We want to get an unpowered ankle exoskeleton onto our first users this year: a passive one, worn as a pair, with springs that store energy while the foot is on the floor and give it back at push-off. The users are people whose calves tire on long level walks, and the gait clinics that look after them. We'll fit every pair to its wearer from leg and foot measurements, about 12 pairs a year. There's no budget for tooling, and I'd like parts and outside work under €2,500 a pair. Nothing to charge, please.

Design around a 75 kg wearer taking a stride every 1.15 s. Level walking takes the ankle from about 11 degrees toes up to 20 degrees toes down, and the device mustn't run into a stop there. I want at least 15 N m of help late in stance. In swing, while the toes come up to about level, the wearer should feel less than 0.5 N m. People walk differently, so we need to adjust when the help starts and ends. Aim for 1 kg for the pair without shoes.

It has to work with people's own running shoes, unaltered, and put no more than 6 mm under the foot. Our first wearer is tall and measures 82 mm across the ankle bones. Keep the hardware within 130 mm overall width at the ankle, or it'll catch the other leg, and within 150 mm behind the ankle joint when standing. It's for indoor use, but it will get knocked off a bench, so assume a 750 mm drop.

The designer's answer:

**What one step asks for**

Help starts when the foot is flat, with the ankle about 7 degrees toes down, and builds until 11 degrees toes up. That is 18 degrees of stretch. Flesh, shoe and frames will give as well, and I allow a third of the stretch for them. To deliver 15 N m, the spring must therefore make at least 22.5 N m with rigid links.

A spring fixed between calf and heel, just taut at flat foot, could do this with no mechanism. In swing, though, the toes come up 8 degrees past that point. That stretches the chosen spring 15.6 mm and pulls the toes down with 123 N × 0.11 m = 13.5 N m, against a limit of 0.5. So the spring needs a clutch that holds in stance and lets go in swing.

**Behind the leg, not at the ankle**

A torsion spring and lock on the ankle axis would be tidy, but the lock would carry the full ankle torque: 28 N m on teeth at 16 mm radius is 1,750 N. A cord behind the heel carries about 270 N, and on an 18 mm drum that is 4.9 N m, or 305 N at the same teeth. The clutch goes behind the calf, where its mass swings less than at the foot. A cord and extension spring run from it to a hoop behind the heel.

The 150 mm limit sets the lever. The hoop ends 135 mm behind the ankle and the spring's eye sits 114 mm behind it. The cord's lever is 113 mm at flat foot, 104 mm at 11 degrees toes up and 99 mm at the stop.

**The spring and the stop that protects it**

The spring is 3.2 mm wire, 18.5 mm outside, with 38 turns, giving 7.9 N/mm. A stride stretches it 34 mm: 270 N × 0.104 m = 28 N m rigid, or about 19 N m after losses. Twice the rate from the same wire and coil diameter would double the hook stress, from about 790 to 1,590 MPa.

Nothing in the clutch slips, so the toes-up stop limits the load. It stands at 17 degrees, clear of walking, where the stretch from flat foot is 45 mm and the pull 355 N. If the clutch catches at 12 degrees toes down instead, a lean to the stop gives 55 mm × 7.9 = 434 N with rigid links. Hooks of 3 mm wire would then see about 1,540 MPa; 3.2 mm wire keeps them to 1,280. I size everything in the load path for 434 N.

**A drum that never makes a full turn**

Two pins on the drum work the pawl, so the drum must stay under one turn, or a pin would come round to it again. From 1 degree toes up to 45 down the cord moves 89 mm. The stops leave the drum 312 degrees, which at 18 mm radius is 98 mm.

A flat spiral spring winds in the slack with 58 N mm at most. That is 3.2 N in the cord and 0.37 N m at the ankle. A dog under the pulley meets a metal block when paid out and a rubber buffer when wound in.

The ratchet has 36 teeth, so the cord slips back at most 3.1 mm before it holds, or 1.6 degrees of ankle. At 434 N in the cord the tooth carries 7.8 N m / 16 mm = 490 N on about 2 × 1 mm of face. Ratchet and pawl are therefore O1 tool steel at 56 HRC; the drum's shaft, pulley and timing arms are 7075.

The tooth also draws the pawl inward, which brings its load to about 525 N. Four fifths of that reaches the cover bearing. An 8 x 16 x 5 bearing with a 590 N static rating leaves a factor of 1.4. The other three bearings are 8 x 12 x 3.5.

**Setting it to a gait**

Each pin sits on its own thin arm. The arms turn on the pulley's boss and are clamped by the ratchet's six screws, so the angles at which the pawl shuts and lifts are set without steps. As set, the pawl shuts with the foot level and lifts at 13 degrees toes down. The fitting instructions must forbid a later lift, because a late catch could then pull with more than 434 N. A ball plunger holds it in either position, with no electronics. The nuts on the heel eye trim the cord length.

**Shank frame: the price decides the material**

Carbon laminate laid over a cast of each leg would be lighter, but it needs a mould and hand work per wearer. I use a cuff sintered in PA12 to the wearer's measurements, with flat aluminium struts carrying the load. Resin printing would need no mould either, but its brittleness suits a 750 mm drop badly.

The cuff's wall is 1.2 mm at the shin and 2 mm at the calf, with thicker bands around the calf panel that lead the clutch's pull to the struts. The struts are bonded in channels and screwed through metal sleeves, so the screws do not crush the nylon.

Each 6061 strut is 2.5 mm thick and 25 mm wide at the lower cuff screw. At 434 N in the cord it carries half of 43 N m there: 21,500 × 12.5 / 3,210 mm⁴ = 84 MPa, with the 6 mm hole taken out.

**A hinge inside the frame**

The lower hinge halves lie inside the foot frame and leave 93 mm for the 82 mm ankle. A stainless pin turns in an 8 mm plastic bush on each side. At the same pull each bush carries about 230 N, or 7 MPa over 8 × 4 mm. Flats on the pin sit in a pocket of the strut, so the pivot screw tightens from outside alone. Over the screw heads the ankle measures 114 mm.

The stops are a nose on the strut's foot and a recess in the heel hoop, outside the frame and away from the skin.

**Inside the shoe**

A frame bolted to the outsole would mean altering the shoe. Mine takes the insole's place: a trough of 1.5 mm 7075 under 3 mm of foam, 4.5 mm in all. I estimate about 270 MPa in it at 43 N m, to be confirmed on a loaded frame. The hoop is a 2.5 mm band rolled to a U, held by the same six screws that hold the hinge halves.

**Making twelve pairs a year**

Struts, foot frame, hoop, timing arms, ratchet and pawl start as laser-cut blanks, which can change with each wearer at no tooling cost. The foot frame's bends have an 8 mm inside radius, because hard 7075 cracks on tight ones. The clutch plates are milled, with both bearing seats of each plate cut in one set-up so that the shafts stay parallel. Shafts, pulley, sleeves and posts are turned. Left and right clutches are identical. Bearings, bushes, dowels, plunger, cord and swing bolt are bought; the main spring is coiled to order.

**Assembly and service**

The foot frame gets its pad, hoop, hinge halves and heel eye. The rotor is built on its shaft, then lowered into the clutch base and wound a turn and a half on the spiral. Pawl and cover follow. The struts are bonded and screwed into the cuff, and the clutch is fixed with one M5 screw and a dowel. The shank frame drops onto the foot frame midway between the stops, and the pivot pins go in from inside. Tying the cord to its ring and hooking on the spring come last.

The cover lifts off with its bearings for timing changes. The load cord is the only cable. Unhooking the spring frees the ankle.

**Check against the brief**

- Help of 15 N m: about 19 N m by estimate, or 17 after a full tooth of slip; to be tested on wearers.
- Walking range: met, with stops at 17 degrees up and 45 down against 11 and 20.
- Swing under 0.5 N m: 0.37 N m from the return spring. That leaves 0.13 for friction and the push that shuts the pawl, both to be worked out and tested. Past about 1 degree toes up the pawl, already shut, holds the drum and the main spring starts to pull.
- Adjustable timing: met only in part. The arms set where the pawl shuts and lifts, but a loaded drum stands still, so help ends at the ankle angle where it began. A separate end needs a release that works under load, which isn't in the model yet.
- Nothing to charge: met.
- 1 kg a pair: missed. I estimate 617 g a leg, 1.23 kg in all; aluminium, nylon and the thicker spring wire cost that. Is that acceptable for the first pairs, or should I have carbon struts priced, which would win back part of it?
- Under the foot: met, 4.5 mm of 6.
- Own shoes, unaltered: to be tested; the frame replaces the insole, and each wearer's shoe needs a trial fit.
- Ankle width: met, 114 mm of 130.
- Behind the ankle: met, 135 mm of 150.
- 750 mm drop: to be tested.
- €2,500 a pair: not costed; parts and outside work must be quoted before release. Printed cuffs, laser-cut blanks, identical clutches and bought bearings serve it.

The weak spot is the spring's hooks. If the clutch catches at 12 degrees toes down and the wearer then leans to the stop, they see up to 1,280 MPa; only the give in leg and frames lowers it. There is no slip or release under load, so this is for level walking and not for deep squats. At a stride every 1.15 s the hooks are loaded about 3,100 times an hour, so their fatigue life is to be worked out for the wire's grade, which isn't fixed yet, and tested before users take pairs home.

The heel hoop and the cuff have no sum above. Before release they are to be loaded to 434 N together with the foot frame. The toes-up stop has no sum either: a 75 kg wearer leaning on it adds to the cord's 43 N m, and nose, recess, struts and cuff must first be worked out for that.

design.py (build123d, millimetres) builds the pieces and their assembly, and ends with product, the parts list, where each made piece names the folder of its shop programs. Its other words: bodies: what moves as one, the first standing still; after: joints that move first; holds_by: the pair that keeps a setting, or hand, or load; stands: false if it is held, hung or bolted down; mounted: what a wall, door or bench holds; slack: loose by nature, but captive; pushed: stays until it is moved on; in_place: wound, tied or threaded where it sits; yearly: how many are made in a year; spec: the ratings, loads, sizes and flows of such a product; turn: leaves its place by turning. Part 1 of 2:

FILE: design.py
"""Unpowered ankle exoskeleton, a pair in mid-stride: a clutch behind each calf holds a cord and spring that pull on a hoop behind the heel."""

import math

from build123d import *

# Each leg has its origin at the ankle centre, x to the heel and z up. The clutch has x to the right and y up, seen from behind, and z away from the calf.

STRIDE = {
    "left": dict(ankle=(-294, 0, 138.3), yaw=26, pitch=24, flex=0, wound=50, shoe_tilt=6),
    "right": dict(ankle=(408, 225, 131.2), yaw=-27, pitch=-20, flex=23, wound=0, shoe_tilt=-8),
}
FLEX_STANDING, TOES_UP, TOES_DOWN = 7, 17, 45  # walking takes 11 degrees toes up and 20 down; the toes-up stop limits the spring's stretch

# Threads: pitch, tap drill, clearance hole
THREADS = {2: (0.4, 1.6, 2.2), 2.5: (0.45, 2.05, 2.7), 3: (0.5, 2.5, 3.2), 4: (0.7, 3.3, 4.2), 5: (0.8, 4.2, 5.3)}
SUNK_HEAD = 2.24  # ISO 10642 head, in thread diameters
BUTTON_D, BUTTON_H, BUTTON_SEAT = 7.6, 2.2, 8.2  # ISO 7380 M4
ANKLE_SCREW_L, CUFF_SCREW_L, LUG_SCREW_L, ROTOR_SCREW_L, PLATE_SCREW_L, MOUNT_SCREW_L = 8, 6, 8, 8, 6, 8
PRESS, PIN_FIT, SLIP, RUN, LEAD_IN = 0.03, 0.02, 0.02, 0.05, 0.3  # PIN_FIT: a reamed hole under an m6 dowel

STRUT_T, STRUT_OUT = 2.5, 55
STRUT_FOOT_W, STRUT_W, STRUT_HEAD_W = 20, 25, 14
STRUT_WIDEST, STRUT_TAPER = 255, 302  # full width past the lower cuff screw, where the moment peaks; the taper lies inside the cuff
STRUT_KNEE, STRUT_FLARE, STRUT_BEND_R = 50, 1.4, 8
CUFF_SCREWS = (292, 357)
STRUT_IN = STRUT_OUT - STRUT_T

SHIN_WALL, CALF_WALL, CUFF_SEAT = 1.2, 2, 3.5
CUFF_ROWS = ((220, 60), (310, 65.5), (400, 67.5))  # height, half width
CUFF_LEVEL = 300
SHIN_X, SHIN_LEAN, SHIN_R, SHIN_ARC = -59, 12, 66, 32
CALF_X, CALF_LEAN, CALF_R, CALF_ARC = 88, 6, 55, 44
CUFF_FLANK = ((-11, 1.3, 1.6), (14, 0.4, 2))  # x, how far inside the half width, wall
CUFF_EDGE = [(-90, 229, 0), (-13, 237, 5), (-13, 266, 2), (17, 268, 2), (18, 290, 12), (115, 302, 0), (115, 399, 0), (4, 376, 30), (-90, 369, 0)]
BAND_WALLS, CALF_PANEL = 2.4, [(22, 303, 6), (120, 318, 0), (120, 393, 0), (22, 372, 6)]  # round a thin panel, bands of so many walls carry the clutch's pull to the struts
CHANNEL_RIB, CHANNEL_PLAY = 2.5, 0.3  # the struts are bonded in their channels with polyurethane
SLEEVE_D, SLEEVE_FLANGE, SLEEVE_PLAY, SQUEEZE = 6, (9, 0.8), 0.5, 0.1  # the screws seat on metal sleeves and squeeze the nylon only a little
FOAM_T = 4
SHIN_PAD, CALF_PAD = (246, 112), (318, 56)  # lower edge, height

FOOT_T, STRUT_GAP = 1.5, 0.5
SIDE_OUT = STRUT_IN - STRUT_GAP
SIDE_IN = SIDE_OUT - FOOT_T
SOLE_Z, SIDE_LEAN, FOOT_BEND_R = -85, 16, 8
KNEE_Z, KNEE_SLOPE = -38, 15  # the side's bend falls toward the toes, so the frame widens from the heel to the ball of the foot
FOOT_TOE, FOOT_HEEL = -116, 42  # the side walls run to both ends
SIDE_EDGE = [(FOOT_TOE, -95, 0), (FOOT_TOE, -74, 3), (-59, -63, 20), (-47, -7, 12), (2, 16, 14), (41, -12, 5), (32, -31, 25), (FOOT_HEEL, -72, 10), (FOOT_HEEL, -95, 0)]
SIDE_WINDOWS = ([(-45, -72, 5), (-42, -58, 5), (-17, -51, 4), (-26, -72, 4)], [(-16, -72, 5), (-6, -47, 5), (20, -41, 5), (27, -72, 7)], [(-49, -43, 4), (-43, -27, 4), (-20, -29, 4), (-20, -35, 2.5)])
SOLE_WINDOW = (-37, 88, 52, 20)  # under the arch: centre, length, width, corner
SOLE_PAD_T, SOLE_PAD_OVER, SOLE_PAD_R = 3, 8, 16  # foam covers the window and laps over both ends
FOOT_SCREWS = ((-3, -19), (11, -16), (22, -17))

HOOP_T, HOOP_H, HOOP_DROP, HOOP_SLOPE = 2.5, 16, 12, 7
HOOP_L, HOOP_FLAT = 136, 22
HOOP_R = SIDE_OUT - HOOP_FLAT / 2
HOOP_ROOT = [(70, -20, 0), (40, -20, 40), (-9, -27, 9), (-21, -13, 8), (-19, -2, 2), (-12.4, -2, 1.5), (0, -9, 0), (13, -1, 1.5), (22, -1, 30), (55, -4, 60), (70, -4, 0)]
LUG_W, LUG_H, LUG_FRONT, LUG_BACK, LUG_TILT = 20, 10, 5.5, 11, 26  # the eye stands in line with the cord at the stride's peak load
LUG_SCREW_PITCH, LUG_THREAD = 13, 6.5
EYE_THREAD, EYE_D, EYE_BORE, EYE_W, EYE_L, EYE_UP = 5, 10, 5, 6, 35, 20  # the nuts trim the cord's length, and with it the clutch's timing
EYE_NUT = (8, 2.5)  # ISO 4035 M5

# Ankle hinge. It lies flush inside the foot frame and leaves 93 mm for an ankle of 82
PIVOT_D, BUSH_OD, BUSH_L, BUSH_FLANGE_D, BUSH_FLANGE_T = 8, 10, 4, 15, 1
LOWER_T, HINGE_R, HINGE_EDGE, SKIN_CHAMFER, HINGE_PLAY = 4, 9.5, 4.8, 0.8, 0.1
PIN_HEAD_D, PIN_SEAT_D, PIN_HEAD_T, THRUST_T = 13, 13.4, 1.2, 0.5
KEY_W, KEY_DEPTH, KEY_CORNER = 6, 1, 1.5  # two flats on the pin sit in a pocket of the strut, so the screw is tightened from outside alone
NOSE_HALF, NOSE_R, NOSE_PLAY = 25, 14, 0.5  # the stops: a nose on the strut's foot swings in a recess of the hoop, away from the skin
HINGE_IN = SIDE_IN - LOWER_T
BUSH_Z = STRUT_IN - HINGE_PLAY - BUSH_FLANGE_T - HINGE_IN  # heights from the hinge's inner face
PIN_SEAT_Z = BUSH_Z + BUSH_FLANGE_T - BUSH_L
PIN_Z = PIN_SEAT_Z - HINGE_PLAY - THRUST_T - PIN_HEAD_T
PIN_L = STRUT_IN + KEY_DEPTH - HINGE_IN - PIN_Z

# Main spring: 7.9 N/mm; its length includes the two hooks. With rigid links a stride stretches it 34 mm (270 N, 28 N m), and a lean to the stop after a catch at 12 degrees toes down 55 mm (434 N, 1280 MPa in the hooks).
SPRING_WIRE, SPRING_OD, SPRING_COILS, SPRING_L, SPRING_FREE = 3.2, 18.5, 38, 149, 148.8
RING_OD, RING_WIRE, CORD_D = 9, 2, 1.5
CORD_PULL = 434  # newtons, at the stop after the latest catch

# Clutch: its place on the cuff, and its plates
CLUTCH_AT, CLUTCH_LEAN = (88, -8, 315), 3  # the cord leaves the groove within 3 degrees of straight
PLATE_T, COVER_Z, DISC_R, DISC_T = 2.7, 19.9, 20, 3.5
DISC_STEPS = ((16, 0.4), (11.5, 0.8))  # radius, depth
PAWL_AT, MOUNT_AT, STAY_AT, STOP_AT = (24, -20.5), (5, 37.5), (12, -6), (30.4, -12)
HOLDER_AT = (PAWL_AT[0], -33.5)
SPACERS_AT = [(MOUNT_AT[0] + side * 3.5, 30) for side in (-1, 1)]
BASE_ARMS = ([(-2, 44.5, 6.5), (12, 44.5, 6.5), (12, 0, 0), (-2, 0, 0)], [(0, 0, 0), (16, 0, 0), (33, -15, 8), (33, -26, 8), (29, -30, 4), (29, -39, 4.5), (19, -39, 4.5), (19, -30, 4), (5, -12, 0)])
BASE_WINDOWS, WINDOW_R = ((-8, 40), (88, 174), (188, 304)), (9, 22.5)  # from and to in degrees, radii
COVER_ARMS = (BASE_ARMS[0], [(0, 0, 0), (14, 2, 0), (34, -9, 5), (34, -26, 8), (29, -31, 4), (29, -39, 4.5), (19, -39, 4.5), (19, -30.5, 4), (5, -12, 0)])
COVER_BLEND, COVER_POCKET, DRIVER_HOLE = 4, (8.5, 18.5, 1.7), 6.5  # pocket radii and depth
MOUNT_PAD, MOUNT_SEAT, MOUNT_BOSS_D = ((8, 16), 66, 22), 4.2, 20  # centre, height and width of the pad
MOUNT_SLEEVE_D, MOUNT_FLANGE, MOUNT_FLATS = 7, (15, 1.5), 12
STAY_D, STAY_L, BEARING_RELIEF = 4, 6, 0.8
SPACER_D, SPIGOT_D, SPIGOT_L, SPIGOT_SEAT, SPACER_THREAD = 5, 3.5, 0.9, 1, 6
HOLDER_HEAD_D, HOLDER_HEAD_L, TENON_W, TENON_SLOT_L, STUB_L = 6.5, 5.5, 3.6, 7.5, 5.3
BEARING_BORE, BEARING_OD, BEARING_W, BEARING_FLANGE_D, BEARING_FLANGE_T = 8, 12, 3.5, 13.6, 0.8  # MF128ZZ
INNER_RING_D, SHAFT_BORE, END_PLAY, BEARING_FIT = 9.4, 6, 0.2, 0.005
BALL_TRACK_H, BALL_TRACK_W = 0.7, 1.2
PAWL_BEARING = (10.2, 16, 5, 18, 1.1)  # F688ZZ over the pawl, which takes the whole cord's pull: inner ring, outside, width, flange and its thickness; 590 N static
SMALL_BEARING = (INNER_RING_D, BEARING_OD, BEARING_W, BEARING_FLANGE_D, BEARING_FLANGE_T)
SEAT_D, PAWL_SEAT_D = BEARING_OD - BEARING_FIT, PAWL_BEARING[1] - BEARING_FIT
JOURNAL_D, COVER_JOURNAL_D = BEARING_BORE + BEARING_FIT, BEARING_BORE - 2 * BEARING_FIT  # the cover lifts off with its bearings
CLUTCH_T = COVER_Z + PLATE_T

# Rotor, by height above the back of the base
FLANGE_D, CORD_R, PULLEY_WALL, ROTOR_SEAT_D = 52, 18, 0.9, 9
HUB_Z, LIP_Z, GROOVE_Z, WEB_Z, ARM_Z = 4.1, 9.4, 10.35, 12.2, 13.5
ARM_T, RATCHET_T = 1.2, 2.5
RATCHET_Z = ARM_Z + 2 * ARM_T
HUB_D, DRUM_COLLAR_D, SCREW_CIRCLE_R, ROTOR_SCREWS, ROTOR_THREAD, CLAMP_GAP = 19, 10.2, 7.5, 6, 6, 0.3  # the boss ends short of the ratchet, so that arms of thin sheet are still clamped
WEB_HOLES = (10, 12.2, 4.5)  # count, radius, diameter
KNOT_ANGLE, KNOT_HOLE, KNOT_D = 36, 1.7, 3.4
# The timing arms turn freely on the pulley's boss and are clamped by the ratchet, so each is set to the wearer's gait without steps.
# As set here the pawl shuts with the foot level, the last tooth holds at 1 degree toes up, flat foot locks at 7 down, and the pawl lifts at 13 down (88 degrees of the drum)
ARM_RING_R, ARM_TIP_R, ARM_PLAY = 15, 2.75, 0.2
ENGAGE_R, DISENGAGE_R, ENGAGE_ANGLE, DISENGAGE_ANGLE = 22.75, 18.3, -8, -117
PIN_D, TIMING_PIN_L, STOP_PIN_L, ENGAGE_PIN_DROP = 2.5, 5, 6, 1
TEETH, TOOTH_TIP_R, TOOTH_ROOT_R, TOOTH_LAND = 36, 16.5, 15.2, 1
RATCHET_WINDOWS = (11.8, 3.2, 30)  # radius, width, degrees
TOOTH_PLAY = 0.4  # degrees between a tooth and the pawl as drawn; the pull takes it up
FLAT_FOOT, DRUM_SPARE, DRUM_TRAVEL = STRIDE["left"]["wound"], 12, 300  # degrees from the last tooth: where each cord is tied taut, the paid-out stop, the wound-in stop

# Pawl and detent, drawn shut
PAWL_HUB_R, PAWL_BORE, PAWL_T = 6.3, 9, 2
PAWL_Z = RATCHET_Z + RATCHET_T - PAWL_T  # the timing arms pass under it
PAWL_SWING, PAWL_BOTTOM = 13, -0.3  # to the stop pin, and to the root of a tooth
# The engage pin pushes the pawl past the detent's crest, but never below the teeth's tips, and then runs free in the hollow of its back; so a missed tooth cannot wedge it
PAWL_FINGER = [(-8.85, 20.5, 0.25), (-7, 20.5, 2), (-3.7, 18.2, 2), (-5.4, 10.2, 2.5), (2.8, 10.2, 0.6), (5.8, 2.4, 0), (-6.1, 1, 0), (-8.1, 11, 8), (-6.9, 17.4, 3)]
TAIL_R, TAIL_FLANK, TAIL_HALF_W = 8, 22, 2.5
PAWL_COLLAR_D, COLLAR_L = 10.5, 1
PLUNGER_L, BALL_D, BALL_STROKE, BALL_PRESSED, PLUNGER_NOSE = 7, 1.5, 0.4, 0.05, 8.08

# Return spring: a flat spiral in a cup of the base, from the pulley's hub to a window in the cup's wall. It gives 58 N mm paid out and 28 wound in; a stride takes it from 950 to 730 MPa
CUP_D, CUP_WALL, CUP_TOP = 48, 0.9, 9.1
STRIP_T, STRIP_W, STRIP_Z, STRIP_R, STRIP_TURNS = 0.35, 3, 3.2, 14, 5
WINDOW_ANGLE, WINDOW_W, HOOK_ANGLE, HOOK_SLOT, HOOK_L = 120, 5, 210, 2, 1.8
# The drum's stops: a dog under the pulley meets a block in the cup, and winding in a rubber buffer
DOG_R, DOG_Z, DOG_ANGLE, DOG_SPAN = (18.8, 22.7), 6.5, 96, 14
BLOCK_R, BUFFER_SPAN, BUFFER_T, CUP_CORNER = 18.3, 13, 6, 1.6
BUFFER_FROM = TOOTH_PLAY + DOG_ANGLE + DOG_SPAN + DRUM_TRAVEL - 360
BLOCK_FROM, BLOCK_TO = BUFFER_FROM + BUFFER_SPAN, TOOTH_PLAY + DOG_ANGLE - DRUM_SPARE

# Shoe: each row is height, toe, heel, half width at the ball and at the ankle. The wearer's own
SHOE_SOLE = ((-122, -222, 80, 53, 48), (-104, -229, 84, 56, 50), (-86, -228, 81, 55.5, 50.5))
SHOE_UPPER = ((-90, -225, 77, 53, 48), (-70, -220, 77, 56, 52), (-52, -168, 76, 56.5, 55), (-32, -112, 73, 56, 57), (-12, -78, 69, 54, 56), (16, -56, 66, 49, 52))
SHOE_ROOM = ((SOLE_Z, -158, 66, 42, 38), (-62, -112, 68, 48, 46), (-36, -76, 67, 50, 52.5), (-8, -58, 63, 50, 53), (30, -46, 60, 47, 51))
TOE_BOX = ((-84, -221, 20, 50, 44), (-70, -212, 20, 51, 47), (-52, -158, 20, 51, 48), (-32, -103, 20, 48, 46))
SHOE_COLLAR = [(-62, 40, 0), (-66, -8, 0), (-50, -14, 20), (-14, -30, 30), (44, -30, 10), (50, -4, 14), (90, 4, 0), (90, 40, 0)]
SHOE_ROCKER = [(-260, -130, 0), (-260, -76, 0), (-160, -121, 220), (56, -121, 60), (94, -108, 0), (94, -130, 0)]
LACES = ((-150, -46), (-133, -40), (-116, -33.5), (-100, -26), (-86, -17.5))  # where they cross the instep
LACE_D, LACE_R, LACE_LEAN, BOW_AT, BOW_R = 3.5, 30, 28, (-77, 0, -12), 8


def polar(r, angle):
    return (r * math.cos(math.radians(angle)), r * math.sin(math.radians(angle)))


def tan(angle):
    return math.tan(math.radians(angle))


def outline(corners):
    """A face from its corners (x, y, radius)."""
    points = [Vector(x, y) for x, y, _ in corners]
    ends, edges = [], []
    for k, (p, (_, _, r)) in enumerate(zip(points, corners)):
        a, b = (points[k - 1] - p).normalized(), (points[(k + 1) % len(points)] - p).normalized()
        half = math.acos(a.dot(b)) / 2
        back = r / math.tan(half)
        arc = [Edge.make_three_point_arc(p + a * back, p + (a + b).normalized() * (r / math.sin(half) - r), p + b * back)] if r else []
        ends.append((p + a * back, arc, p + b * back))
    for before, (start, arc, _) in zip([ends[-1], *ends], ends):
        edges += [Edge.make_line(before[2], start), *arc]
    face = Face(Wire(edges))
    return face if face.normal_at().Z > 0 else -face


def mirrored(half):
    """A face from the corners of its right half."""
    return outline(half + [(-x, y, r) for x, y, r in reversed(half)])


def sector(radii, start, end, corner=0):
    """A face between two radii and two angles."""
    (inner, outer), middle = radii, (start + end) / 2
    with BuildSketch() as face:
        with BuildLine():
            for r in radii:
                ThreePointArc(polar(r, start), polar(r, middle), polar(r, end))
            for angle in (start, end):
                Line(polar(inner, angle), polar(outer, angle))
        make_face()
        if corner:
            fillet(face.vertices(), corner)
    return face.sketch


def on_circle(sketch, r):
    """The corners of a sketch where a straight edge meets the circle of this radius."""
    lines = sketch.edges().filter_by(GeomType.LINE)
    return [v for v in sketch.vertices() if abs(Vector(v).length - r) < 0.01 and any(line.distance_to(v) < 1e-4 for line in lines)]


def turned(profile):
    """A solid of revolution about z from its corners (radius, z)."""
    with BuildPart() as piece:
        with BuildSketch(Plane.XZ) as section:
            add(outline([(r, z, 0) for r, z in profile]))
        revolve(section.sketch, Axis.Z)
    return piece.part


def hollow(d, z0, z1):
    """A round hole or shank from z0 to z1."""
    return Solid.make_cylinder(d / 2, z1 - z0, Plane.XY.offset(z0))


def sunk_hole(d, depth):
    """The hole of an ISO 10642 screw, down from z = 0."""
    head, clear = SUNK_HEAD * d / 2, THREADS[d][2] / 2
    return turned([(0, 0), (head, 0), (clear, clear - head), (clear, -depth), (0, -depth)])


def blind_thread(d, depth):
    """A tapped hole down from z = 0, drilled three pitches deeper."""
    pitch, drill, _ = THREADS[d]
    floor = depth + 3 * pitch
    return turned([(0, 0), (d / 2, 0), (d / 2, -depth), (drill / 2, -depth), (drill / 2, -floor), (0, -floor - drill / 2 / tan(59))])


# Frames of reference
SIDES = (Plane.XZ.location, Rot(0, 0, 180) * Plane.XZ.location)  # x along the foot, y up, z outward
FLARED = Pos(0, STRUT_KNEE, STRUT_OUT) * Rot(STRUT_FLARE, 0, 0) * Pos(0, -STRUT_KNEE, 0)  # outer face of a strut above its bend
CLUTCH = Pos(CLUTCH_AT) * Rot(0, -CLUTCH_LEAN, 0) * Plane.YZ.location
HOOP = Rot(0, HOOP_SLOPE, 0)
HOOP_BACK = Pos(HOOP_L - HOOP_T, 0, -HOOP_DROP)
LUG = HOOP_BACK * Rot(0, -LUG_TILT, 0) * Pos(-LUG_BACK, 0, 0)
LUG_STANDING = Plane.XZ.location  # the lug is drawn standing on its end
LUG_SCREWS = [Pos(0, side * LUG_SCREW_PITCH / 2, -1) * Rot(0, 90, 0) for side in (-1, 1)]  # on the hoop's inner face
HOOP_HOLES = [(p.X, p.Z) for p in ((HOOP.inverse() * Pos(x, 0, z)).position for x, z in FOOT_SCREWS)]
SHIN = Pos(SHIN_X, 0, CUFF_LEVEL) * Rot(0, -SHIN_LEAN, 0) * Pos(SHIN_R, 0, -CUFF_LEVEL) * Rot(0, 0, 180)
CALF = Pos(CALF_X, 0, CUFF_LEVEL) * Rot(0, -CALF_LEAN, 0) * Pos(-CALF_R, 0, -CUFF_LEVEL)
FLIP = Rot(180, 0, 0)


# Shank frame
def strut_outline(play=0.0):
    foot, wide, head = (w / 2 + play for w in (STRUT_FOOT_W, STRUT_W, STRUT_HEAD_W))
    half = [(foot, 0, 0), (foot, STRUT_KNEE + 10, 0), (wide, STRUT_WIDEST, 30), (wide, STRUT_TAPER, 30), (head, CUFF_SCREWS[1] + head, head - 1)]
    with BuildSketch() as strut:
        add(mirrored(half))
        Circle(foot)
        add(sector((foot / 2, NOSE_R), -90 - NOSE_HALF, -90 + NOSE_HALF))
        fillet([v for v in on_circle(strut, foot) if v.Y < -1], 0.5)
    return strut.sketch


def key_pocket():
    with BuildSketch() as pocket:
        RectangleRounded(PIVOT_D + RUN, KEY_W + RUN, KEY_CORNER)
    return pocket.sketch


def make_strut():
    top = CUFF_SCREWS[1] + STRUT_HEAD_W
    rise = (top - STRUT_KNEE) * tan(STRUT_FLARE)
    shift = STRUT_T * tan(STRUT_FLARE / 2)
    edge, pocket = strut_outline(), key_pocket()
    with BuildPart() as strut:
        with BuildSketch(Plane.YZ):
            add(outline([(-STRUT_W, STRUT_OUT, 0), (STRUT_KNEE, STRUT_OUT, STRUT_BEND_R), (top, STRUT_OUT + rise, 0), (top + shift, STRUT_IN + rise, 0), (STRUT_KNEE + shift, STRUT_IN, STRUT_BEND_R + STRUT_T), (-STRUT_W, STRUT_IN, 0)]))
        extrude(amount=STRUT_W, both=True)
        with BuildSketch():
            add(edge)
        extrude(amount=2 * STRUT_OUT, mode=Mode.INTERSECT)
        with Locations((0, 0, STRUT_OUT)):
            Hole(THREADS[4][2] / 2)
        with BuildSketch(Plane.XY.offset(STRUT_IN)):
            add(pocket)
        extrude(amount=KEY_DEPTH, mode=Mode.SUBTRACT)
        with Locations(*[FLARED * Pos(0, y) for y in CUFF_SCREWS]):
            Hole(SLEEVE_D / 2, 2 * STRUT_T)
    return strut.part


def sleeve_profile(d, length, flange):
    """A flanged sleeve nut, from its barrel's end to its flange's back. The flange bears at z = 0."""
    r, rim, back = d / 2, flange[0] / 2, -flange[1]
    return [(r - LEAD_IN, length), (r, length - LEAD_IN), (r, 0), (rim, 0), (rim, back + LEAD_IN), (rim - LEAD_IN, back)]


CUFF_SLEEVE = sleeve_profile(SLEEVE_D + PRESS, STRUT_T + CUFF_SEAT - SQUEEZE, SLEEVE_FLANGE)
MOUNT_SLEEVE = sleeve_profile(MOUNT_SLEEVE_D, MOUNT_SEAT - SQUEEZE, MOUNT_FLANGE)


def make_cuff_sleeve():
    with BuildPart() as sleeve:
        add(turned([(0, CUFF_SLEEVE[0][1]), *CUFF_SLEEVE, (0, CUFF_SLEEVE[-1][1])]))
        Hole(4 / 2)
    return sleeve.part


def make_mounting_sleeve():
    with BuildPart() as sleeve:
        add(turned([(0, MOUNT_SLEEVE[0][1]), *MOUNT_SLEEVE, (0, MOUNT_SLEEVE[-1][1])]))
        Box(MOUNT_FLATS, 2 * MOUNT_FLATS, 2 * MOUNT_FLATS, mode=Mode.INTERSECT)
        Hole(5 / 2)
    return sleeve.part


def cuff_body(walls):
    """The leg's shape, so many walls inside the cuff's outside: a round shin and a round calf that lean forward, with flat flanks between."""
    with BuildPart() as body:
        for z, half_width in CUFF_ROWS:
            shin, calf = SHIN_X + SHIN_R - (z - CUFF_LEVEL) * tan(SHIN_LEAN), CALF_X - CALF_R - (z - CUFF_LEVEL) * tan(CALF_LEAN)
            half = [Vector(calf, 0) + polar(CALF_R - walls * CALF_WALL, CALF_ARC * k / 2) for k in (0, 1, 2)]
            half += [Vector(x, half_width - less - walls * wall) for x, less, wall in reversed(CUFF_FLANK)]
            half += [Vector(shin, 0) + polar(SHIN_R - walls * SHIN_WALL, 180 - SHIN_ARC * k / 2) for k in (2, 1, 0)]
            with BuildSketch(Plane.XY.offset(z)):
                with BuildLine():
                    Spline(*half, *[(p.X, -p.Y) for p in half[-2:0:-1]], periodic=True)
                make_face()
        loft()
    return body.part


def make_cuff():
    outside, middle, inside, under_bands = (cuff_body(walls) for walls in (0, 0.5, 1, BAND_WALLS))
    ribs, channel = strut_outline(CHANNEL_PLAY + CHANNEL_RIB), strut_outline(CHANNEL_PLAY)
    pad_at, pad_h, pad_w = MOUNT_PAD
    with BuildPart() as channels:
        for side in SIDES:
            with BuildSketch(Plane(side * FLARED).offset(-STRUT_T)):
                add(ribs)
            extrude(amount=4 * STRUT_T)
        add(middle, mode=Mode.INTERSECT)
    with BuildPart() as bands:
        with BuildSketch(Plane.XZ):
            with Locations((0, CUFF_LEVEL)):
                Rectangle(2 * CALF_X, CUFF_LEVEL, align=(Align.MIN, Align.CENTER))
            add(outline(CALF_PANEL), mode=Mode.SUBTRACT)
        extrude(amount=2 * STRUT_OUT, both=True)
        add(cuff_body(0.7), mode=Mode.INTERSECT)
        add(under_bands, mode=Mode.SUBTRACT)
    with BuildPart() as cuff:
        add(outside)
        with BuildSketch(Plane(CLUTCH)):
            with Locations(pad_at):
                SlotOverall(pad_h, pad_w, rotation=90)
        extrude(amount=-pad_w / 2)
        add(inside, mode=Mode.SUBTRACT)
        add(channels.part)
        add(bands.part)
        with BuildSketch(Plane.XZ):
            add(outline(CUFF_EDGE))
        extrude(amount=2 * STRUT_OUT, both=True, mode=Mode.INTERSECT)
        for side in SIDES:
            with BuildSketch(Plane(side * FLARED)):
                add(channel)
            extrude(amount=-3 * STRUT_T, mode=Mode.SUBTRACT)
            with Locations(*[side * FLARED * Pos(0, y) for y in CUFF_SCREWS]):
                add(hollow(BUTTON_SEAT, 0, CUFF_SEAT))
                add(hollow(BUTTON_SEAT + 0.4, CUFF_SEAT, 3 * CUFF_SEAT), mode=Mode.SUBTRACT)
                Hole((SLEEVE_D + SLEEVE_PLAY) / 2, CUFF_SEAT)
        with Locations(CLUTCH * Pos(MOUNT_AT)):
            add(hollow(MOUNT_BOSS_D, -MOUNT_SEAT - MOUNT_FLANGE[1], 0))
            Hole((MOUNT_SLEEVE_D + SLEEVE_PLAY) / 2, MOUNT_SEAT)
        with BuildSketch(Plane(CLUTCH * Pos(*MOUNT_AT, -MOUNT_SEAT))):
            Circle((MOUNT_FLANGE[0] + SLEEVE_PLAY) / 2)
            Rectangle(MOUNT_FLATS + SLEEVE_PLAY, 2 * MOUNT_FLATS, mode=Mode.INTERSECT)
        extrude(amount=-2 * MOUNT_SEAT, mode=Mode.SUBTRACT)
        with Locations(CLUTCH * Pos(STAY_AT)):
            Hole((STAY_D + 0.4) / 2, 2 * STAY_L)
        with Locations(CLUTCH):
            Hole(BEARING_OD / 2, BEARING_RELIEF)
    return cuff.part


def foam_pad(radius, half_arc, bottom, height, holes=()):
    middle = radius - FOAM_T / 2
    with BuildPart() as pad:
        with BuildSketch(Plane.XZ.rotated((0, 0, -half_arc))):
            with Locations((radius, bottom)):
                Rectangle(FOAM_T, height, align=(Align.MAX, Align.MIN))
        revolve(axis=Axis.Z, revolution_arc=2 * half_arc)
        for angle, z, d in holes:  # cut round in the flat, they fan out as the pad is formed
            for r in (middle - FOAM_T, middle + FOAM_T):
                with BuildSketch(Plane(Rot(0, 0, angle) * Pos(r, 0, z) * Plane.YZ.location)):
                    Ellipse(d / 2 * r / middle, d / 2)
            loft(mode=Mode.SUBTRACT)
    return pad.part


def calf_pad_holes():
    """Angle, height and diameter of the hole over the mounting sleeve."""
    nut = (CALF.inverse() * CLUTCH * Pos(*MOUNT_AT, -MOUNT_SEAT)).position
    return [(math.degrees(math.atan2(nut.Y, nut.X)), nut.Z, MOUNT_BOSS_D + 1)]


def make_shin_pad():
    return foam_pad(SHIN_R - SHIN_WALL, SHIN_ARC, *SHIN_PAD)


def make_calf_pad():
    return foam_pad(CALF_R - CALF_WALL, CALF_ARC, *CALF_PAD, calf_pad_holes())


# Foot frame
def side_wall(way):
    """The outer face of a leaning side wall: x runs along its upper bend to the heel, z points out."""
    along, up = Vector(1, 0, tan(KNEE_SLOPE)), Vector(0, way * tan(SIDE_LEAN), 1)
    return Plane((0, way * SIDE_OUT, KNEE_Z), along, up.cross(along) * way)


def sole_flat(x):
    """Half the width of the flat floor."""
    tilt = side_wall(1).z_dir.get_angle(Vector(0, 0, -1))
    return SIDE_OUT - (KNEE_Z + x * tan(KNEE_SLOPE) - SOLE_Z) * tan(SIDE_LEAN) - (FOOT_BEND_R + FOOT_T) * tan(tilt / 2)


def trough(inset):
    """The room within the frame's outside, so far in from it."""
    with BuildPart() as room:
        with Locations((FOOT_TOE - 2, 0, SOLE_Z + inset)):
            Box(FOOT_HEEL - FOOT_TOE + 4, 2 * (SIDE_OUT - inset), -1.5 * SOLE_Z, align=(Align.MIN, Align.CENTER, Align.MIN))
        for way in (1, -1):
            split(bisect_by=side_wall(way).offset(-inset), keep=Keep.BOTTOM)
        fillet([edge for edge in room.edges() if edge.length > -FOOT_TOE + FOOT_HEEL and edge.center().Z < 0], FOOT_BEND_R + FOOT_T - inset)
    return room.part


def side_outline():
    with BuildSketch() as side:
        add(outline(SIDE_EDGE))
        for window in SIDE_WINDOWS:
            add(outline(window), mode=Mode.SUBTRACT)
        Circle(BUSH_FLANGE_D / 2 + 0.15, mode=Mode.SUBTRACT)
        with Locations(*FOOT_SCREWS):
            Circle(THREADS[4][2] / 2 + 0.1, mode=Mode.SUBTRACT)
    return side.sketch


def sole_window():
    x, length, width, corner = SOLE_WINDOW
    with BuildSketch() as window:
        with Locations((x, 0)):
            RectangleRounded(length, width, corner)
    return window.sketch


def make_foot_frame():
    side, window, outside, inside = side_outline(), sole_window(), trough(0), trough(FOOT_T)
    with BuildPart() as frame:
        add(outside)
        add(inside, mode=Mode.SUBTRACT)
        with BuildSketch(Plane.XZ):
            add(side)
        extrude(amount=STRUT_OUT, both=True, mode=Mode.INTERSECT)
        with BuildSketch(Plane.XY.offset(SOLE_Z)):
            add(window)
        extrude(amount=FOOT_T, mode=Mode.SUBTRACT)
    return frame.part


def sole_pad_outline():
    toe, heel = FOOT_TOE - SOLE_PAD_OVER, FOOT_HEEL + SOLE_PAD_OVER
    return outline([(x, way * sole_flat(x), SOLE_PAD_R) for x, way in ((toe, -1), (heel, -1), (heel, 1), (toe, 1))])


def make_sole_pad():
    edge = sole_pad_outline()
    with BuildPart() as pad:
        extrude(edge, SOLE_PAD_T)
    return pad.part


def hoop_arm():
    """The straight end of the hoop, seen from the side. It cups the foot of the strut, and the ends of its recess are the ankle's stops."""
    down = HOOP_SLOPE + FLEX_STANDING - 90
    foot = STRUT_FOOT_W / 2 + NOSE_PLAY
    recess = sector((foot / 2, NOSE_R + NOSE_PLAY), down - TOES_DOWN - NOSE_HALF, down + TOES_UP + NOSE_HALF)
    with BuildSketch() as arm:
        add(outline(HOOP_ROOT))
        Circle(foot, mode=Mode.SUBTRACT)
        add(recess, mode=Mode.SUBTRACT)
        fillet(on_circle(arm, NOSE_R + NOSE_PLAY), NOSE_PLAY)
    return arm.sketch


def make_heel_hoop():
    root, arm = HOOP_ROOT[0][0], hoop_arm()
    half = [(root, SIDE_OUT, 0), (root, SIDE_OUT + HOOP_T, 0), (HOOP_L, SIDE_OUT + HOOP_T, HOOP_R + HOOP_T)]
    band = half + [(x, -y, r) for x, y, r in reversed(half)] + [(HOOP_L - HOOP_T, side * SIDE_OUT, HOOP_R) for side in (-1, 1)]
    with BuildPart() as hoop:
        with BuildSketch(Plane.XY.offset(-HOOP_DROP)):
            add(outline(band))
        extrude(amount=HOOP_H / 2, both=True)
        with BuildSketch(Plane.XZ.offset(SIDE_OUT), Plane.XZ.offset(-SIDE_OUT - HOOP_T)):
            add(arm)
            with Locations(*HOOP_HOLES):
                Circle(THREADS[4][2] / 2, mode=Mode.SUBTRACT)
        extrude(amount=HOOP_T)
        with Locations(*[HOOP_BACK * screw * Pos(0, 0, HOOP_T) for screw in LUG_SCREWS]):
            add(sunk_hole(3, HOOP_T), mode=Mode.SUBTRACT)
    return hoop.part


def lug_outline():
    slant = LUG_H / 2 * tan(LUG_TILT)
    return outline([(-LUG_FRONT, -LUG_H / 2, 0.8), (LUG_BACK - slant, -LUG_H / 2, 0), (LUG_BACK + slant, LUG_H / 2, 0.4), (-LUG_FRONT, LUG_H / 2, 0.8)])


def make_heel_lug():
    with BuildPart() as lug:
        with BuildSketch():
            add(lug_outline())
        extrude(amount=LUG_W / 2, both=True)
        with Locations(LUG_STANDING.inverse()):
            Hole(THREADS[EYE_THREAD][2] / 2, LUG_H)
        with Locations(*[(LUG * LUG_STANDING).inverse() * HOOP_BACK * screw for screw in LUG_SCREWS]):
            add(blind_thread(3, LUG_THREAD), mode=Mode.SUBTRACT)
    return lug.part


# Ankle hinge
def lower_hinge_outline():
    (x0, y0), (x1, y1), (x2, y2) = FOOT_SCREWS
    r, edge = HINGE_R, HINGE_EDGE
    return outline([(-r, r, r - 0.1), (-r, y0 - edge, edge), (x2 + edge, y2 - edge, edge - 0.5), (x2 + edge, y2 + edge, edge - 0.5), (r, y1 + edge + 1, 6), (r, r, r - 0.1)])


def make_lower_hinge():
    """Its inner face is z = 0; the boss pilots in the foot frame and carries the bush's flange."""
    edge = lower_hinge_outline()
    with BuildPart() as half:
        extrude(edge, LOWER_T)
        chamfer(half.faces().sort_by(Axis.Z)[0].edges(), SKIN_CHAMFER)
        add(hollow(BUSH_FLANGE_D, LOWER_T, BUSH_Z))
        with Locations(FLIP):
            CounterBoreHole(BUSH_OD / 2, PIN_SEAT_D / 2, PIN_SEAT_Z, 2 * LOWER_T)
        chamfer(half.faces().sort_by(Axis.Z)[-1].inner_wires()[0].edges(), LEAD_IN)
        with Locations(*FOOT_SCREWS):
            Hole(4 / 2)
    return half.part


def make_mirrored_hinge():
    with BuildPart() as half:
        add(make_lower_hinge())
        mirror(about=Plane.YZ, mode=Mode.REPLACE)
    return half.part


def pivot_pin_profile():
    r, head = (PIVOT_D - 2 * SLIP) / 2, PIN_HEAD_D / 2
    return [(head - LEAD_IN, 0), (head, LEAD_IN), (head, PIN_HEAD_T), (r, PIN_HEAD_T), (r, PIN_L - LEAD_IN), (r - LEAD_IN, PIN_L)]


KEY_L = KEY_DEPTH + HINGE_PLAY


def make_pivot_pin():
    with BuildPart() as pin:
        add(turned([(0, 0), *pivot_pin_profile(), (0, PIN_L)]))
        Hole(4 / 2)
        with Locations(*[(0, side * (KEY_W + PIVOT_D) / 2, PIN_L) for side in (-1, 1)]):
            Box(2 * PIVOT_D, PIVOT_D, 2 * KEY_L, mode=Mode.SUBTRACT)
    return pin.part


# Clutch housing
def bearing_seat(d, mouth_at_top):
    r, ends = d / 2, [(0, 0), (0, PLATE_T)]
    wall = [(r + LEAD_IN, PLATE_T), (r, PLATE_T - LEAD_IN), (r, 0)] if mouth_at_top else [(r, PLATE_T), (r, LEAD_IN), (r + LEAD_IN, 0)]
    return turned(ends + wall)


def plate_outline(r, arms):
    with BuildSketch() as plate:
        Circle(r)
        for arm in arms:
            add(outline(arm))
        fillet(on_circle(plate, r), COVER_BLEND)
    return plate.sketch


def base_windows():
    return [sector(WINDOW_R, start, end, 2.6) for start, end in BASE_WINDOWS]


def cup_room():
    """The inside of the cup, round the stop block."""
    r = CUP_D / 2 - CUP_WALL
    block = sector((BLOCK_R, CUP_D), BLOCK_FROM, BLOCK_TO)
    with BuildSketch() as room:
        Circle(r)
        add(block, mode=Mode.SUBTRACT)
        fillet(on_circle(room, r), CUP_CORNER)
    return room.sketch


def buffer_outline():
    return cup_room() & sector((BLOCK_R, CUP_D), BUFFER_FROM, BLOCK_FROM + 1)


def make_buffer():
    edge = buffer_outline()
    with BuildPart() as buffer:
        extrude(edge, BUFFER_T)
    return buffer.part


def make_clutch_base():
    edge, windows, room = plate_outline(FLANGE_D / 2, BASE_ARMS), base_windows(), cup_room()
    with BuildPart() as base:
        with BuildSketch():
            add(edge)
            add(windows, mode=Mode.SUBTRACT)
        extrude(amount=PLATE_T)
        with BuildSketch(Plane.XY.offset(PLATE_T)):
            Circle(CUP_D / 2)
            add(room, mode=Mode.SUBTRACT)
            with PolarLocations(CUP_D / 2, 1, WINDOW_ANGLE):
                Rectangle(WINDOW_W, WINDOW_W, mode=Mode.SUBTRACT)
        extrude(amount=CUP_TOP - PLATE_T)
        with Locations((0, 0), PAWL_AT):
            add(bearing_seat(SEAT_D, True), mode=Mode.SUBTRACT)
        for at, d in ((MOUNT_AT, THREADS[5][2]), (STAY_AT, STAY_D - PIN_FIT)):
            with Locations(at):
                Hole(d / 2)
        with BuildSketch(Plane.XY.offset(PLATE_T)):
            with Locations(*SPACERS_AT):
                Circle(SPIGOT_D / 2)
            with Locations(HOLDER_AT):
                SlotOverall(TENON_SLOT_L, TENON_W, rotation=90)
        extrude(amount=-SPIGOT_SEAT, mode=Mode.SUBTRACT)
        with Locations(*[Pos(at) * FLIP for at in (*SPACERS_AT, HOLDER_AT)]):
            add(sunk_hole(2, PLATE_T), mode=Mode.SUBTRACT)
    return base.part


def make_clutch_cover():
    edge = plate_outline(DISC_R, COVER_ARMS)
    pocket_in, pocket_out, pocket_depth = COVER_POCKET
    with BuildPart() as cover:
        extrude(edge, PLATE_T)
        add(hollow(2 * DISC_R, 0, DISC_T))
        for r, depth in DISC_STEPS:
            add(hollow(2 * r, DISC_T - depth, DISC_T), mode=Mode.SUBTRACT)
        with BuildSketch():
            Circle(pocket_out)
            Circle(pocket_in, mode=Mode.SUBTRACT)
        extrude(amount=pocket_depth, mode=Mode.SUBTRACT)
        for at, d in (((0, 0), SEAT_D), (PAWL_AT, PAWL_SEAT_D)):
            with Locations(at):
                add(bearing_seat(d, False), mode=Mode.SUBTRACT)
        for at, d in ((MOUNT_AT, DRIVER_HOLE), (HOLDER_AT, 3), (STOP_AT, PIN_D - PIN_FIT)):
            with Locations(at):
                Hole(d / 2)
        with Locations(*SPACERS_AT):
            add(hollow(SPIGOT_D, 0, SPIGOT_SEAT), mode=Mode.SUBTRACT)
        with Locations(*[(*at, PLATE_T) for at in SPACERS_AT]):
            add(sunk_hole(2, PLATE_T), mode=Mode.SUBTRACT)
    return cover.part


SPACER_L = COVER_Z - PLATE_T


def spacer_profile():
    r, spigot = SPACER_D / 2, (SPIGOT_D - 2 * SLIP) / 2
    half = [(spigot - 0.2, -SPIGOT_L), (spigot, 0.2 - SPIGOT_L), (spigot, 0), (r, 0)]
    return half + [(x, SPACER_L - z) for x, z in reversed(half)]


def make_spacer():
    with BuildPart() as spacer:
        add(turned([(0, -SPIGOT_L), *spacer_profile(), (0, SPACER_L + SPIGOT_L)]))
        with Locations(Pos(0, 0, SPACER_L + SPIGOT_L), Pos(0, 0, -SPIGOT_L) * FLIP):
            add(blind_thread(2, SPACER_THREAD), mode=Mode.SUBTRACT)
    return spacer.part


PLUNGER_Z = PAWL_Z + PAWL_T / 2


def holder_profile():
    r, head, neck, tip = SPACER_D / 2, HOLDER_HEAD_D / 2, SPACER_L - HOLDER_HEAD_L, SPACER_L + STUB_L
    return [(r - 0.2, -SPIGOT_L), (r, 0.2 - SPIGOT_L), (r, neck - head + r), (head, neck), (head, SPACER_L), (1.5, SPACER_L), (1.5, tip - 0.4), (1.1, tip)]


def make_detent_holder():
    with BuildPart() as holder:
        add(turned([(0, -SPIGOT_L), *holder_profile(), (0, SPACER_L + STUB_L)]))
        with Locations(*[(side * (TENON_W - RUN + SPACER_D) / 2, 0, -SPIGOT_L) for side in (-1, 1)]):
            Box(SPACER_D, 2 * SPACER_D, 2 * SPIGOT_L, mode=Mode.SUBTRACT)
        with Locations(Pos(0, 0, -SPIGOT_L) * FLIP):
            add(blind_thread(2, SPACER_THREAD), mode=Mode.SUBTRACT)
        with Locations(Pos(0, 0, PLUNGER_Z - PLATE_T) * Rot(90, 0, 0)):
            Hole(3 / 2)
    return holder.part


# Rotor: the shaft and the pulley are drawn at their height in the clutch, the timing arms and the ratchet from z = 0, with the last tooth along +x
SHAFT_END = COVER_Z - BEARING_FLANGE_T - END_PLAY  # the shoulder under the outer bearing
ROTOR_HOLES = [polar(SCREW_CIRCLE_R, 360 * k / ROTOR_SCREWS) for k in range(ROTOR_SCREWS)]


def drum_shaft_profile():
    r, ring, collar, seat, outer = (d / 2 for d in (JOURNAL_D, INNER_RING_D, DRUM_COLLAR_D, ROTOR_SEAT_D, COVER_JOURNAL_D))
    return [(r - LEAD_IN, 0), (r, LEAD_IN), (r, BEARING_W), (ring, BEARING_W), (collar, BEARING_W + LEAD_IN), (collar, HUB_Z), (seat, HUB_Z),
            (seat, SHAFT_END - LEAD_IN), (seat - 0.1, SHAFT_END), (outer, SHAFT_END), (outer, CLUTCH_T - LEAD_IN), (outer - LEAD_IN, CLUTCH_T)]


def make_drum_shaft():
    with BuildPart() as shaft:
        add(turned([(0, 0), *drum_shaft_profile(), (0, CLUTCH_T)]))
        Hole(SHAFT_BORE / 2)
    return shaft.part


GROOVE_R = CORD_R - 1.5 * CORD_D  # the working cord rides on one dead turn, which spares the knot
CORD_Z = (GROOVE_Z + WEB_Z) / 2
BOSS_TOP = RATCHET_Z - CLAMP_GAP


def pulley_profile():
    """The outside, from the hub's end to the boss for the timing arms."""
    hub, lip, rim = HUB_D / 2, CUP_D / 2, FLANGE_D / 2
    return [(hub - LEAD_IN, HUB_Z), (hub, HUB_Z + LEAD_IN), (hub, LIP_Z), (lip, LIP_Z), (lip, GROOVE_Z), (GROOVE_R, GROOVE_Z), (GROOVE_R, WEB_Z), (rim, WEB_Z), (rim, ARM_Z - LEAD_IN), (rim - LEAD_IN, ARM_Z),
            (hub, ARM_Z), (hub, BOSS_TOP - LEAD_IN), (hub - LEAD_IN, BOSS_TOP)]


def dog_outline():
    return sector(DOG_R, DOG_ANGLE, DOG_ANGLE + DOG_SPAN)


def make_pulley():
    count, radius, d = WEB_HOLES
    bore, dog = (ROTOR_SEAT_D - PRESS) / 2, dog_outline()
    with BuildPart() as pulley:
        add(turned([(bore, HUB_Z + LEAD_IN), (bore + LEAD_IN, HUB_Z), *pulley_profile(), (bore, BOSS_TOP)]))
        with BuildSketch(Plane.XY.offset(DOG_Z)):
            add(dog)
        extrude(amount=LIP_Z - DOG_Z)
        with BuildSketch(Plane.XY.offset(LIP_Z)):
            Circle(GROOVE_R - PULLEY_WALL)
            Circle(HUB_D / 2, mode=Mode.SUBTRACT)
        extrude(amount=WEB_Z - LIP_Z, mode=Mode.SUBTRACT)
        with PolarLocations(radius, count, 180 / count):
            Hole(d / 2)
        with Locations(*[(*at, BOSS_TOP) for at in ROTOR_HOLES]):
            add(blind_thread(2, ROTOR_THREAD), mode=Mode.SUBTRACT)
        with BuildSketch(Plane.XY.offset(HUB_Z)):
            with PolarLocations(HUB_D / 2, 1, HOOK_ANGLE):
                SlotCenterToCenter(2 * HOOK_L, HOOK_SLOT)
        extrude(amount=DOG_Z - HUB_Z, mode=Mode.SUBTRACT)
        with Locations(Rot(0, 0, KNOT_ANGLE) * Pos(GROOVE_R, 0, CORD_Z) * Rot(0, 90, 0)):
            Hole(KNOT_HOLE / 2, 2 * PULLEY_WALL)
    return pulley.part


def arm_outline():
    spread = math.degrees(math.acos((ARM_RING_R - ARM_TIP_R) / ENGAGE_R))
    a, b = Vector(polar(ARM_RING_R, spread)), Vector(polar(ARM_TIP_R, spread)) + (ENGAGE_R, 0)
    with BuildSketch() as arm:
        with BuildLine():
            ThreePointArc(a, (-ARM_RING_R, 0), (a.X, -a.Y))
            Line((a.X, -a.Y), (b.X, -b.Y))
            ThreePointArc((b.X, -b.Y), (ENGAGE_R + ARM_TIP_R, 0), b)
            Line(b, a)
        make_face()
    return arm.sketch


def make_timing_arm():
    edge = arm_outline()
    with BuildPart() as arm:
        extrude(edge, ARM_T)
        Hole((HUB_D + ARM_PLAY) / 2)
        with Locations((ENGAGE_R, 0), (DISENGAGE_R, 0)):
            Hole((PIN_D - PIN_FIT) / 2)
    return arm.part


def ratchet_outline():
    """Each tooth has a radial face that leads when the cord pays out, clockwise."""
    faces = [360 * k / TEETH for k in range(TEETH)]
    return outline([(*polar(r, a + ahead), 0) for a in faces for r, ahead in ((TOOTH_ROOT_R, 0), (TOOTH_TIP_R, 0), (TOOTH_TIP_R, TOOTH_LAND))])


def ratchet_windows():
    radius, width, span = RATCHET_WINDOWS
    with BuildSketch() as windows:
        for k in range(ROTOR_SCREWS):
            SlotArc(Edge.make_circle(radius, start_angle=-span / 2, end_angle=span / 2), width, rotation=360 * (k + 0.5) / ROTOR_SCREWS)
    return windows.sketch


def make_ratchet():
    windows = ratchet_windows()
    with BuildPart() as ratchet:
        with BuildSketch():
            add(ratchet_outline())
            Circle((ROTOR_SEAT_D + SLIP) / 2, mode=Mode.SUBTRACT)
            add(windows, mode=Mode.SUBTRACT)
        extrude(amount=RATCHET_T)
        with Locations(*[(*at, RATCHET_T) for at in ROTOR_HOLES]):
            add(sunk_hole(2, RATCHET_T), mode=Mode.SUBTRACT)
    return ratchet.part


# Pawl
def pawl_outline():
    flank = -TAIL_R + TAIL_HALF_W * tan(TAIL_FLANK)
    tail = outline([(0, -TAIL_R, 0.4), (TAIL_HALF_W, flank, 1), (2 * TAIL_HALF_W, -3, 0), (-2 * TAIL_HALF_W, -3, 0), (-TAIL_HALF_W, flank, 1)])
    with BuildSketch() as pawl:
        Circle(PAWL_HUB_R)
        add(outline(PAWL_FINGER))
        add(tail, rotation=PAWL_SWING / 2)
    return pawl.sketch


def make_pawl():
    edge = pawl_outline()
    with BuildPart() as pawl:
        extrude(edge, PAWL_T)
        Hole(PAWL_BORE / 2)
    return pawl.part


PAWL_BEARING_Z = COVER_Z - PAWL_BEARING[4]
PAWL_SHAFT_L = PAWL_BEARING_Z + PAWL_BEARING[2]


def pawl_shaft_profile():
    r, body, collar, seat, outer = (d / 2 for d in (JOURNAL_D, INNER_RING_D, PAWL_COLLAR_D, PAWL_BORE + PRESS, COVER_JOURNAL_D))
    shoulder = PAWL_BEARING_Z - END_PLAY
    return [(r - LEAD_IN, 0), (r, LEAD_IN), (r, BEARING_W), (body, BEARING_W), (body, PAWL_Z - COLLAR_L), (collar, PAWL_Z - COLLAR_L), (collar, PAWL_Z), (seat, PAWL_Z),
            (seat, shoulder - LEAD_IN), (seat - 0.1, shoulder), (outer, shoulder), (outer, PAWL_SHAFT_L - LEAD_IN), (outer - LEAD_IN, PAWL_SHAFT_L)]


def make_pawl_shaft():
    with BuildPart() as shaft:
        add(turned([(0, 0), *pawl_shaft_profile(), (0, PAWL_SHAFT_L)]))
        Hole(SHAFT_BORE / 2)
    return shaft.part

# Springs and cord
def make_return_spring(drum_angle):
    """A flat spiral: a tab in the hub's slot, anticlockwise turns that paying out winds tighter, a straight run to the window, and a hook over its edge."""
    hub, half = HUB_D / 2 + STRIP_T / 2, STRIP_T / 2
    tab = drum_angle + HOOK_ANGLE + math.degrees(math.asin((HOOK_SLOT / 2 - half) / hub))
    window = Rot(0, 0, WINDOW_ANGLE)
    wall_in, wall_out = (math.sqrt(r ** 2 - WINDOW_W ** 2 / 4) for r in (CUP_D / 2 - CUP_WALL, CUP_D / 2))
    edge = -WINDOW_W / 2 + half
    hook = [(window * Pos(x, y)).position for x, y in ((wall_in - 1.5, edge), (wall_out + half, edge), (wall_out + half, edge - HOOK_L))]
    leaves = math.degrees(math.atan2(hook[0].Y, hook[0].X) - math.acos(STRIP_R / hook[0].length))
    sweep_angle = 360 * STRIP_TURNS + leaves - tab
    steps = 12 * STRIP_TURNS
    turns = [polar(hub + (STRIP_R - hub) * k / steps, tab + sweep_angle * k / steps) for k in range(steps + 1)]
    inward = Vector(polar(HOOK_L, drum_angle + HOOK_ANGLE))
    straights = [(Vector(turns[0]) - inward, Vector(turns[0])), *zip([Vector(turns[-1]), *hook], hook)]
    with BuildPart() as spring:
        with BuildSketch():
            with BuildLine():
                faces = [[Vector(p) + Vector(p).normalized() * side for p in turns] for side in (-half, half)]
                for points in faces:
                    Spline(*points)
                for k in (0, -1):
                    Line(faces[0][k], faces[1][k])
            make_face()
            for a, b in straights:
                with Locations((a + b) / 2):
                    Rectangle((b - a).length + STRIP_T, STRIP_T, rotation=math.degrees(math.atan2((b - a).Y, (b - a).X)))
        extrude(amount=STRIP_W)
    return spring.part


def make_cord_turn():
    """The cord's dead turn in the groove, with its knot inside the pulley."""
    wall = GROOVE_R - PULLEY_WALL
    with BuildPart() as cord:
        with BuildSketch(Plane.XY.offset(CORD_Z)):
            Circle(GROOVE_R + CORD_D)
            Circle(GROOVE_R, mode=Mode.SUBTRACT)
        extrude(amount=CORD_D / 2, both=True)
        fillet(cord.edges().filter_by(GeomType.CIRCLE), CORD_D / 3)
        with Locations(Rot(0, 0, KNOT_ANGLE) * Pos(0, 0, CORD_Z) * Rot(0, 90, 0)):
            add(hollow(CORD_D - 0.2, wall - KNOT_D / 2, GROOVE_R + CORD_D / 2))
        with Locations((*polar(wall - KNOT_D / 2 - 0.1, KNOT_ANGLE), WEB_Z - KNOT_D / 2)):
            Sphere(KNOT_D / 2)
    return cord.part


def make_main_spring(length):
    with BuildPart() as spring:
        add(hollow(SPRING_OD, 0, length))
        Hole(SPRING_OD / 2 - SPRING_WIRE)
    return spring.part


# Standard parts
def make_button_screw(length):
    r = BUTTON_D / 2
    with BuildPart() as screw:
        with BuildSketch(Plane.XZ):
            with BuildLine():
                Polyline((1.55, BUTTON_H), (0, BUTTON_H), (0, -length), (1.55, -length), (2, 0.45 - length), (2, 0), (r, 0), (r, 0.35))
                RadiusArc((r, 0.35), (1.55, BUTTON_H), -4.4)
            make_face()
        revolve(axis=Axis.Z)
        with BuildSketch(Plane.XY.offset(BUTTON_H)):
            RegularPolygon(2.5 / 2, 6, major_radius=False)
        extrude(amount=-1.4, mode=Mode.SUBTRACT)
    return screw.part


def make_sunk_screw(d, length):
    head = SUNK_HEAD * d / 2
    with BuildPart() as screw:
        add(turned([(0, 0), (head, 0), (d / 2, d / 2 - head), (d / 2, 0.1 * d - length), (0.4 * d, -length), (0, -length)]))
        with BuildSketch():
            RegularPolygon(d / 3, 6, major_radius=False)
        extrude(amount=-0.4 * d, mode=Mode.SUBTRACT)
    return screw.part


def make_mount_screw():
    with BuildPart() as screw:
        add(turned([(0, 3.7), (4.75, 3.7), (4.75, 0), (2.5, 0), (2.5, 0.6 - MOUNT_SCREW_L), (1.9, -MOUNT_SCREW_L), (0, -MOUNT_SCREW_L)]))
        fillet(screw.edges().filter_by(GeomType.CIRCLE).sort_by(Axis.Z)[-1], 2.1)
        with BuildSketch(Plane.XY.offset(3.7)):
            Rectangle(4.8, 1)
            Rectangle(1, 4.8)
        extrude(amount=-2.2, mode=Mode.SUBTRACT)
    return screw.part


def make_nut(d, flats, height):
    r, corner = flats / 2, flats / math.sqrt(3)
    edge = (corner - r) * tan(30)
    with BuildPart() as nut:
        with BuildSketch():
            RegularPolygon(corner, 6)
        extrude(amount=height)
        add(turned([(d / 2, 0), (r - 0.05, 0), (corner + 0.05, edge), (corner + 0.05, height - edge), (r - 0.05, height), (d / 2, height)]), mode=Mode.INTERSECT)
    return nut.part


def make_washer(bore, d, t):
    return turned([(bore / 2, 0), (d / 2, 0), (d / 2, t), (bore / 2, t)])


def make_dowel(d, length):
    r = d / 2
    return turned([(0, 0), (0.8 * r, 0), (r, 0.1 * d), (r, length - 0.1 * d), (0.8 * r, length), (0, length)])


def make_bush():
    r, out, flange, end = PIVOT_D / 2, BUSH_OD / 2, BUSH_FLANGE_D / 2, BUSH_FLANGE_T - BUSH_L
    return turned([(r, end), (out - 0.3, end), (out, end + 0.5), (out, 0), (flange, 0), (flange, BUSH_FLANGE_T), (r + 0.3, BUSH_FLANGE_T), (r, BUSH_FLANGE_T - 0.3)])


def make_outer_ring(ring_d, d, width, flange_d, flange_t):
    r, out, flange, shield, seat = ring_d / 2 + 0.1, d / 2, flange_d / 2, d / 2 - 0.7, width - flange_t
    with BuildPart() as ring:
        add(turned([(r, 0.2), (shield, 0.2), (shield, 0), (out - 0.15, 0), (out, 0.15), (out, seat), (flange, seat), (flange, width), (shield, width), (shield, width - 0.2), (r, width - 0.2)]))
        with Locations((0, 0, width / 2)):
            Cylinder(ring_d / 2 + BALL_TRACK_H + RUN, BALL_TRACK_W + 2 * RUN, mode=Mode.SUBTRACT)
    return ring.part


def make_inner_ring(ring_d, d, width, flange_d, flange_t):
    with BuildPart() as ring:
        add(hollow(ring_d, 0, width))
        with Locations((0, 0, width / 2)):
            Cylinder(ring_d / 2 + BALL_TRACK_H, BALL_TRACK_W)
        Hole(BEARING_BORE / 2)
    return ring.part


def make_plunger_sleeve():
    with BuildPart() as sleeve:
        add(turned([(0, -PLUNGER_L), (1.25, -PLUNGER_L), (1.5, 0.25 - PLUNGER_L), (1.5, -0.25), (1.25, 0), (0.72, 0), (0.72, -0.09), (0.8, -0.09), (0.8, -4.3), (0, -4.3)]))
        with Locations((0, 0, -PLUNGER_L)):
            Box(4, 0.4, 1, mode=Mode.SUBTRACT)
    return sleeve.part


def make_plunger_ball():
    with BuildPart() as ball:
        with Locations((0, 0, BALL_STROKE - BALL_D / 2)):
            Sphere(BALL_D / 2)
    return ball.part


def make_heel_eye():
    """A swing bolt, with its origin in the eye."""
    r = EYE_THREAD / 2
    with BuildPart() as eye:
        Sphere(EYE_D / 2)
        Box(2 * EYE_D, EYE_W, 2 * EYE_D, mode=Mode.INTERSECT)
        add(turned([(0, -EYE_BORE / 2), (r, -EYE_BORE / 2), (r, 0.5 - EYE_L), (r - 0.5, -EYE_L), (0, -EYE_L)]))
        with Locations(Rot(90, 0, 0)):
            Hole(EYE_BORE / 2)
    return eye.part


def make_cord_ring():
    with BuildPart() as ring:
        with Locations(Rot(90, 0, 0)):
            Torus((RING_OD - RING_WIRE) / 2, RING_WIRE / 2)
    return ring.part


def shoe_body(rows):
    with BuildPart() as body:
        for z, toe, heel, ball, ankle in rows:
            half = [(heel, 0), (heel - 11, 0.62 * ankle), (heel - 54, ankle), (0.52 * toe, ball), (0.89 * toe, 0.62 * ball), (toe, 0)]
            with BuildSketch(Plane.XY.offset(z)):
                with BuildLine():
                    Spline(*half, *[(x, -y) for x, y in half[-2:0:-1]], periodic=True)
                make_face()
        loft()
    return body.part


def make_shoe(tilt):
    """The foot frame and its pad take the insole's place; the shoe round them is tilted, toes up where tilt is positive."""
    frame, pad = trough(0), sole_pad_outline()
    sole, upper, toe_box, room = (shoe_body(rows) for rows in (SHOE_SOLE, SHOE_UPPER, TOE_BOX, SHOE_ROOM))
    with BuildPart() as outside:
        add(sole)
        add(upper)
        with BuildSketch(Plane.XZ):
            add(outline(SHOE_ROCKER))
        extrude(amount=2 * STRUT_OUT, both=True, mode=Mode.SUBTRACT)
        with Locations(*[Pos(x, 0, z) * Rot(0, -LACE_LEAN, 0) * Pos(0, 0, -LACE_R) * Rot(0, 90, 0) for x, z in LACES]):
            Torus(LACE_R, LACE_D / 2)
        with Locations(*[Pos(BOW_AT) * Rot(side * 55, 0, 0) * Pos(0, 0, BOW_R + 1) * Rot(90, 0, 0) for side in (-1, 1)]):
            Torus(BOW_R, LACE_D / 2)
        add(toe_box, mode=Mode.SUBTRACT)
    with BuildPart() as frame_room:
        add(frame)
        with BuildSketch(Plane.XZ):
            add(outline(SIDE_EDGE))
        extrude(amount=STRUT_OUT, both=True, mode=Mode.INTERSECT)
    with BuildPart() as shoe:
        add(outside.part, rotation=(0, tilt, 0))
        add(room, mode=Mode.SUBTRACT)
        add(frame_room.part, mode=Mode.SUBTRACT)
        with BuildSketch(Plane.XY.offset(SOLE_Z + FOOT_T)):
            add(pad)
        extrude(amount=3 * SOLE_PAD_T, mode=Mode.SUBTRACT)
        with BuildSketch(Plane.XZ):
            add(outline(SHOE_COLLAR))
        extrude(amount=2 * STRUT_OUT, both=True, mode=Mode.SUBTRACT)
    return shoe.solids().sort_by(SortBy.VOLUME)[-1]


EXIT = CLUTCH * Pos(CORD_R, 0, CORD_Z)
EYE = HOOP * LUG * Pos(0, 0, EYE_UP)


def spring_stretch(flex, wound):
    """How far the main spring is stretched; it is at rest with the struts square to the sole and the drum at flat foot."""
    here, square = ((EXIT.position - (Rot(0, lean, 0) * EYE).position).length for lean in (flex, 0))
    return here - square + math.radians(wound - FLAT_FOOT) * CORD_R
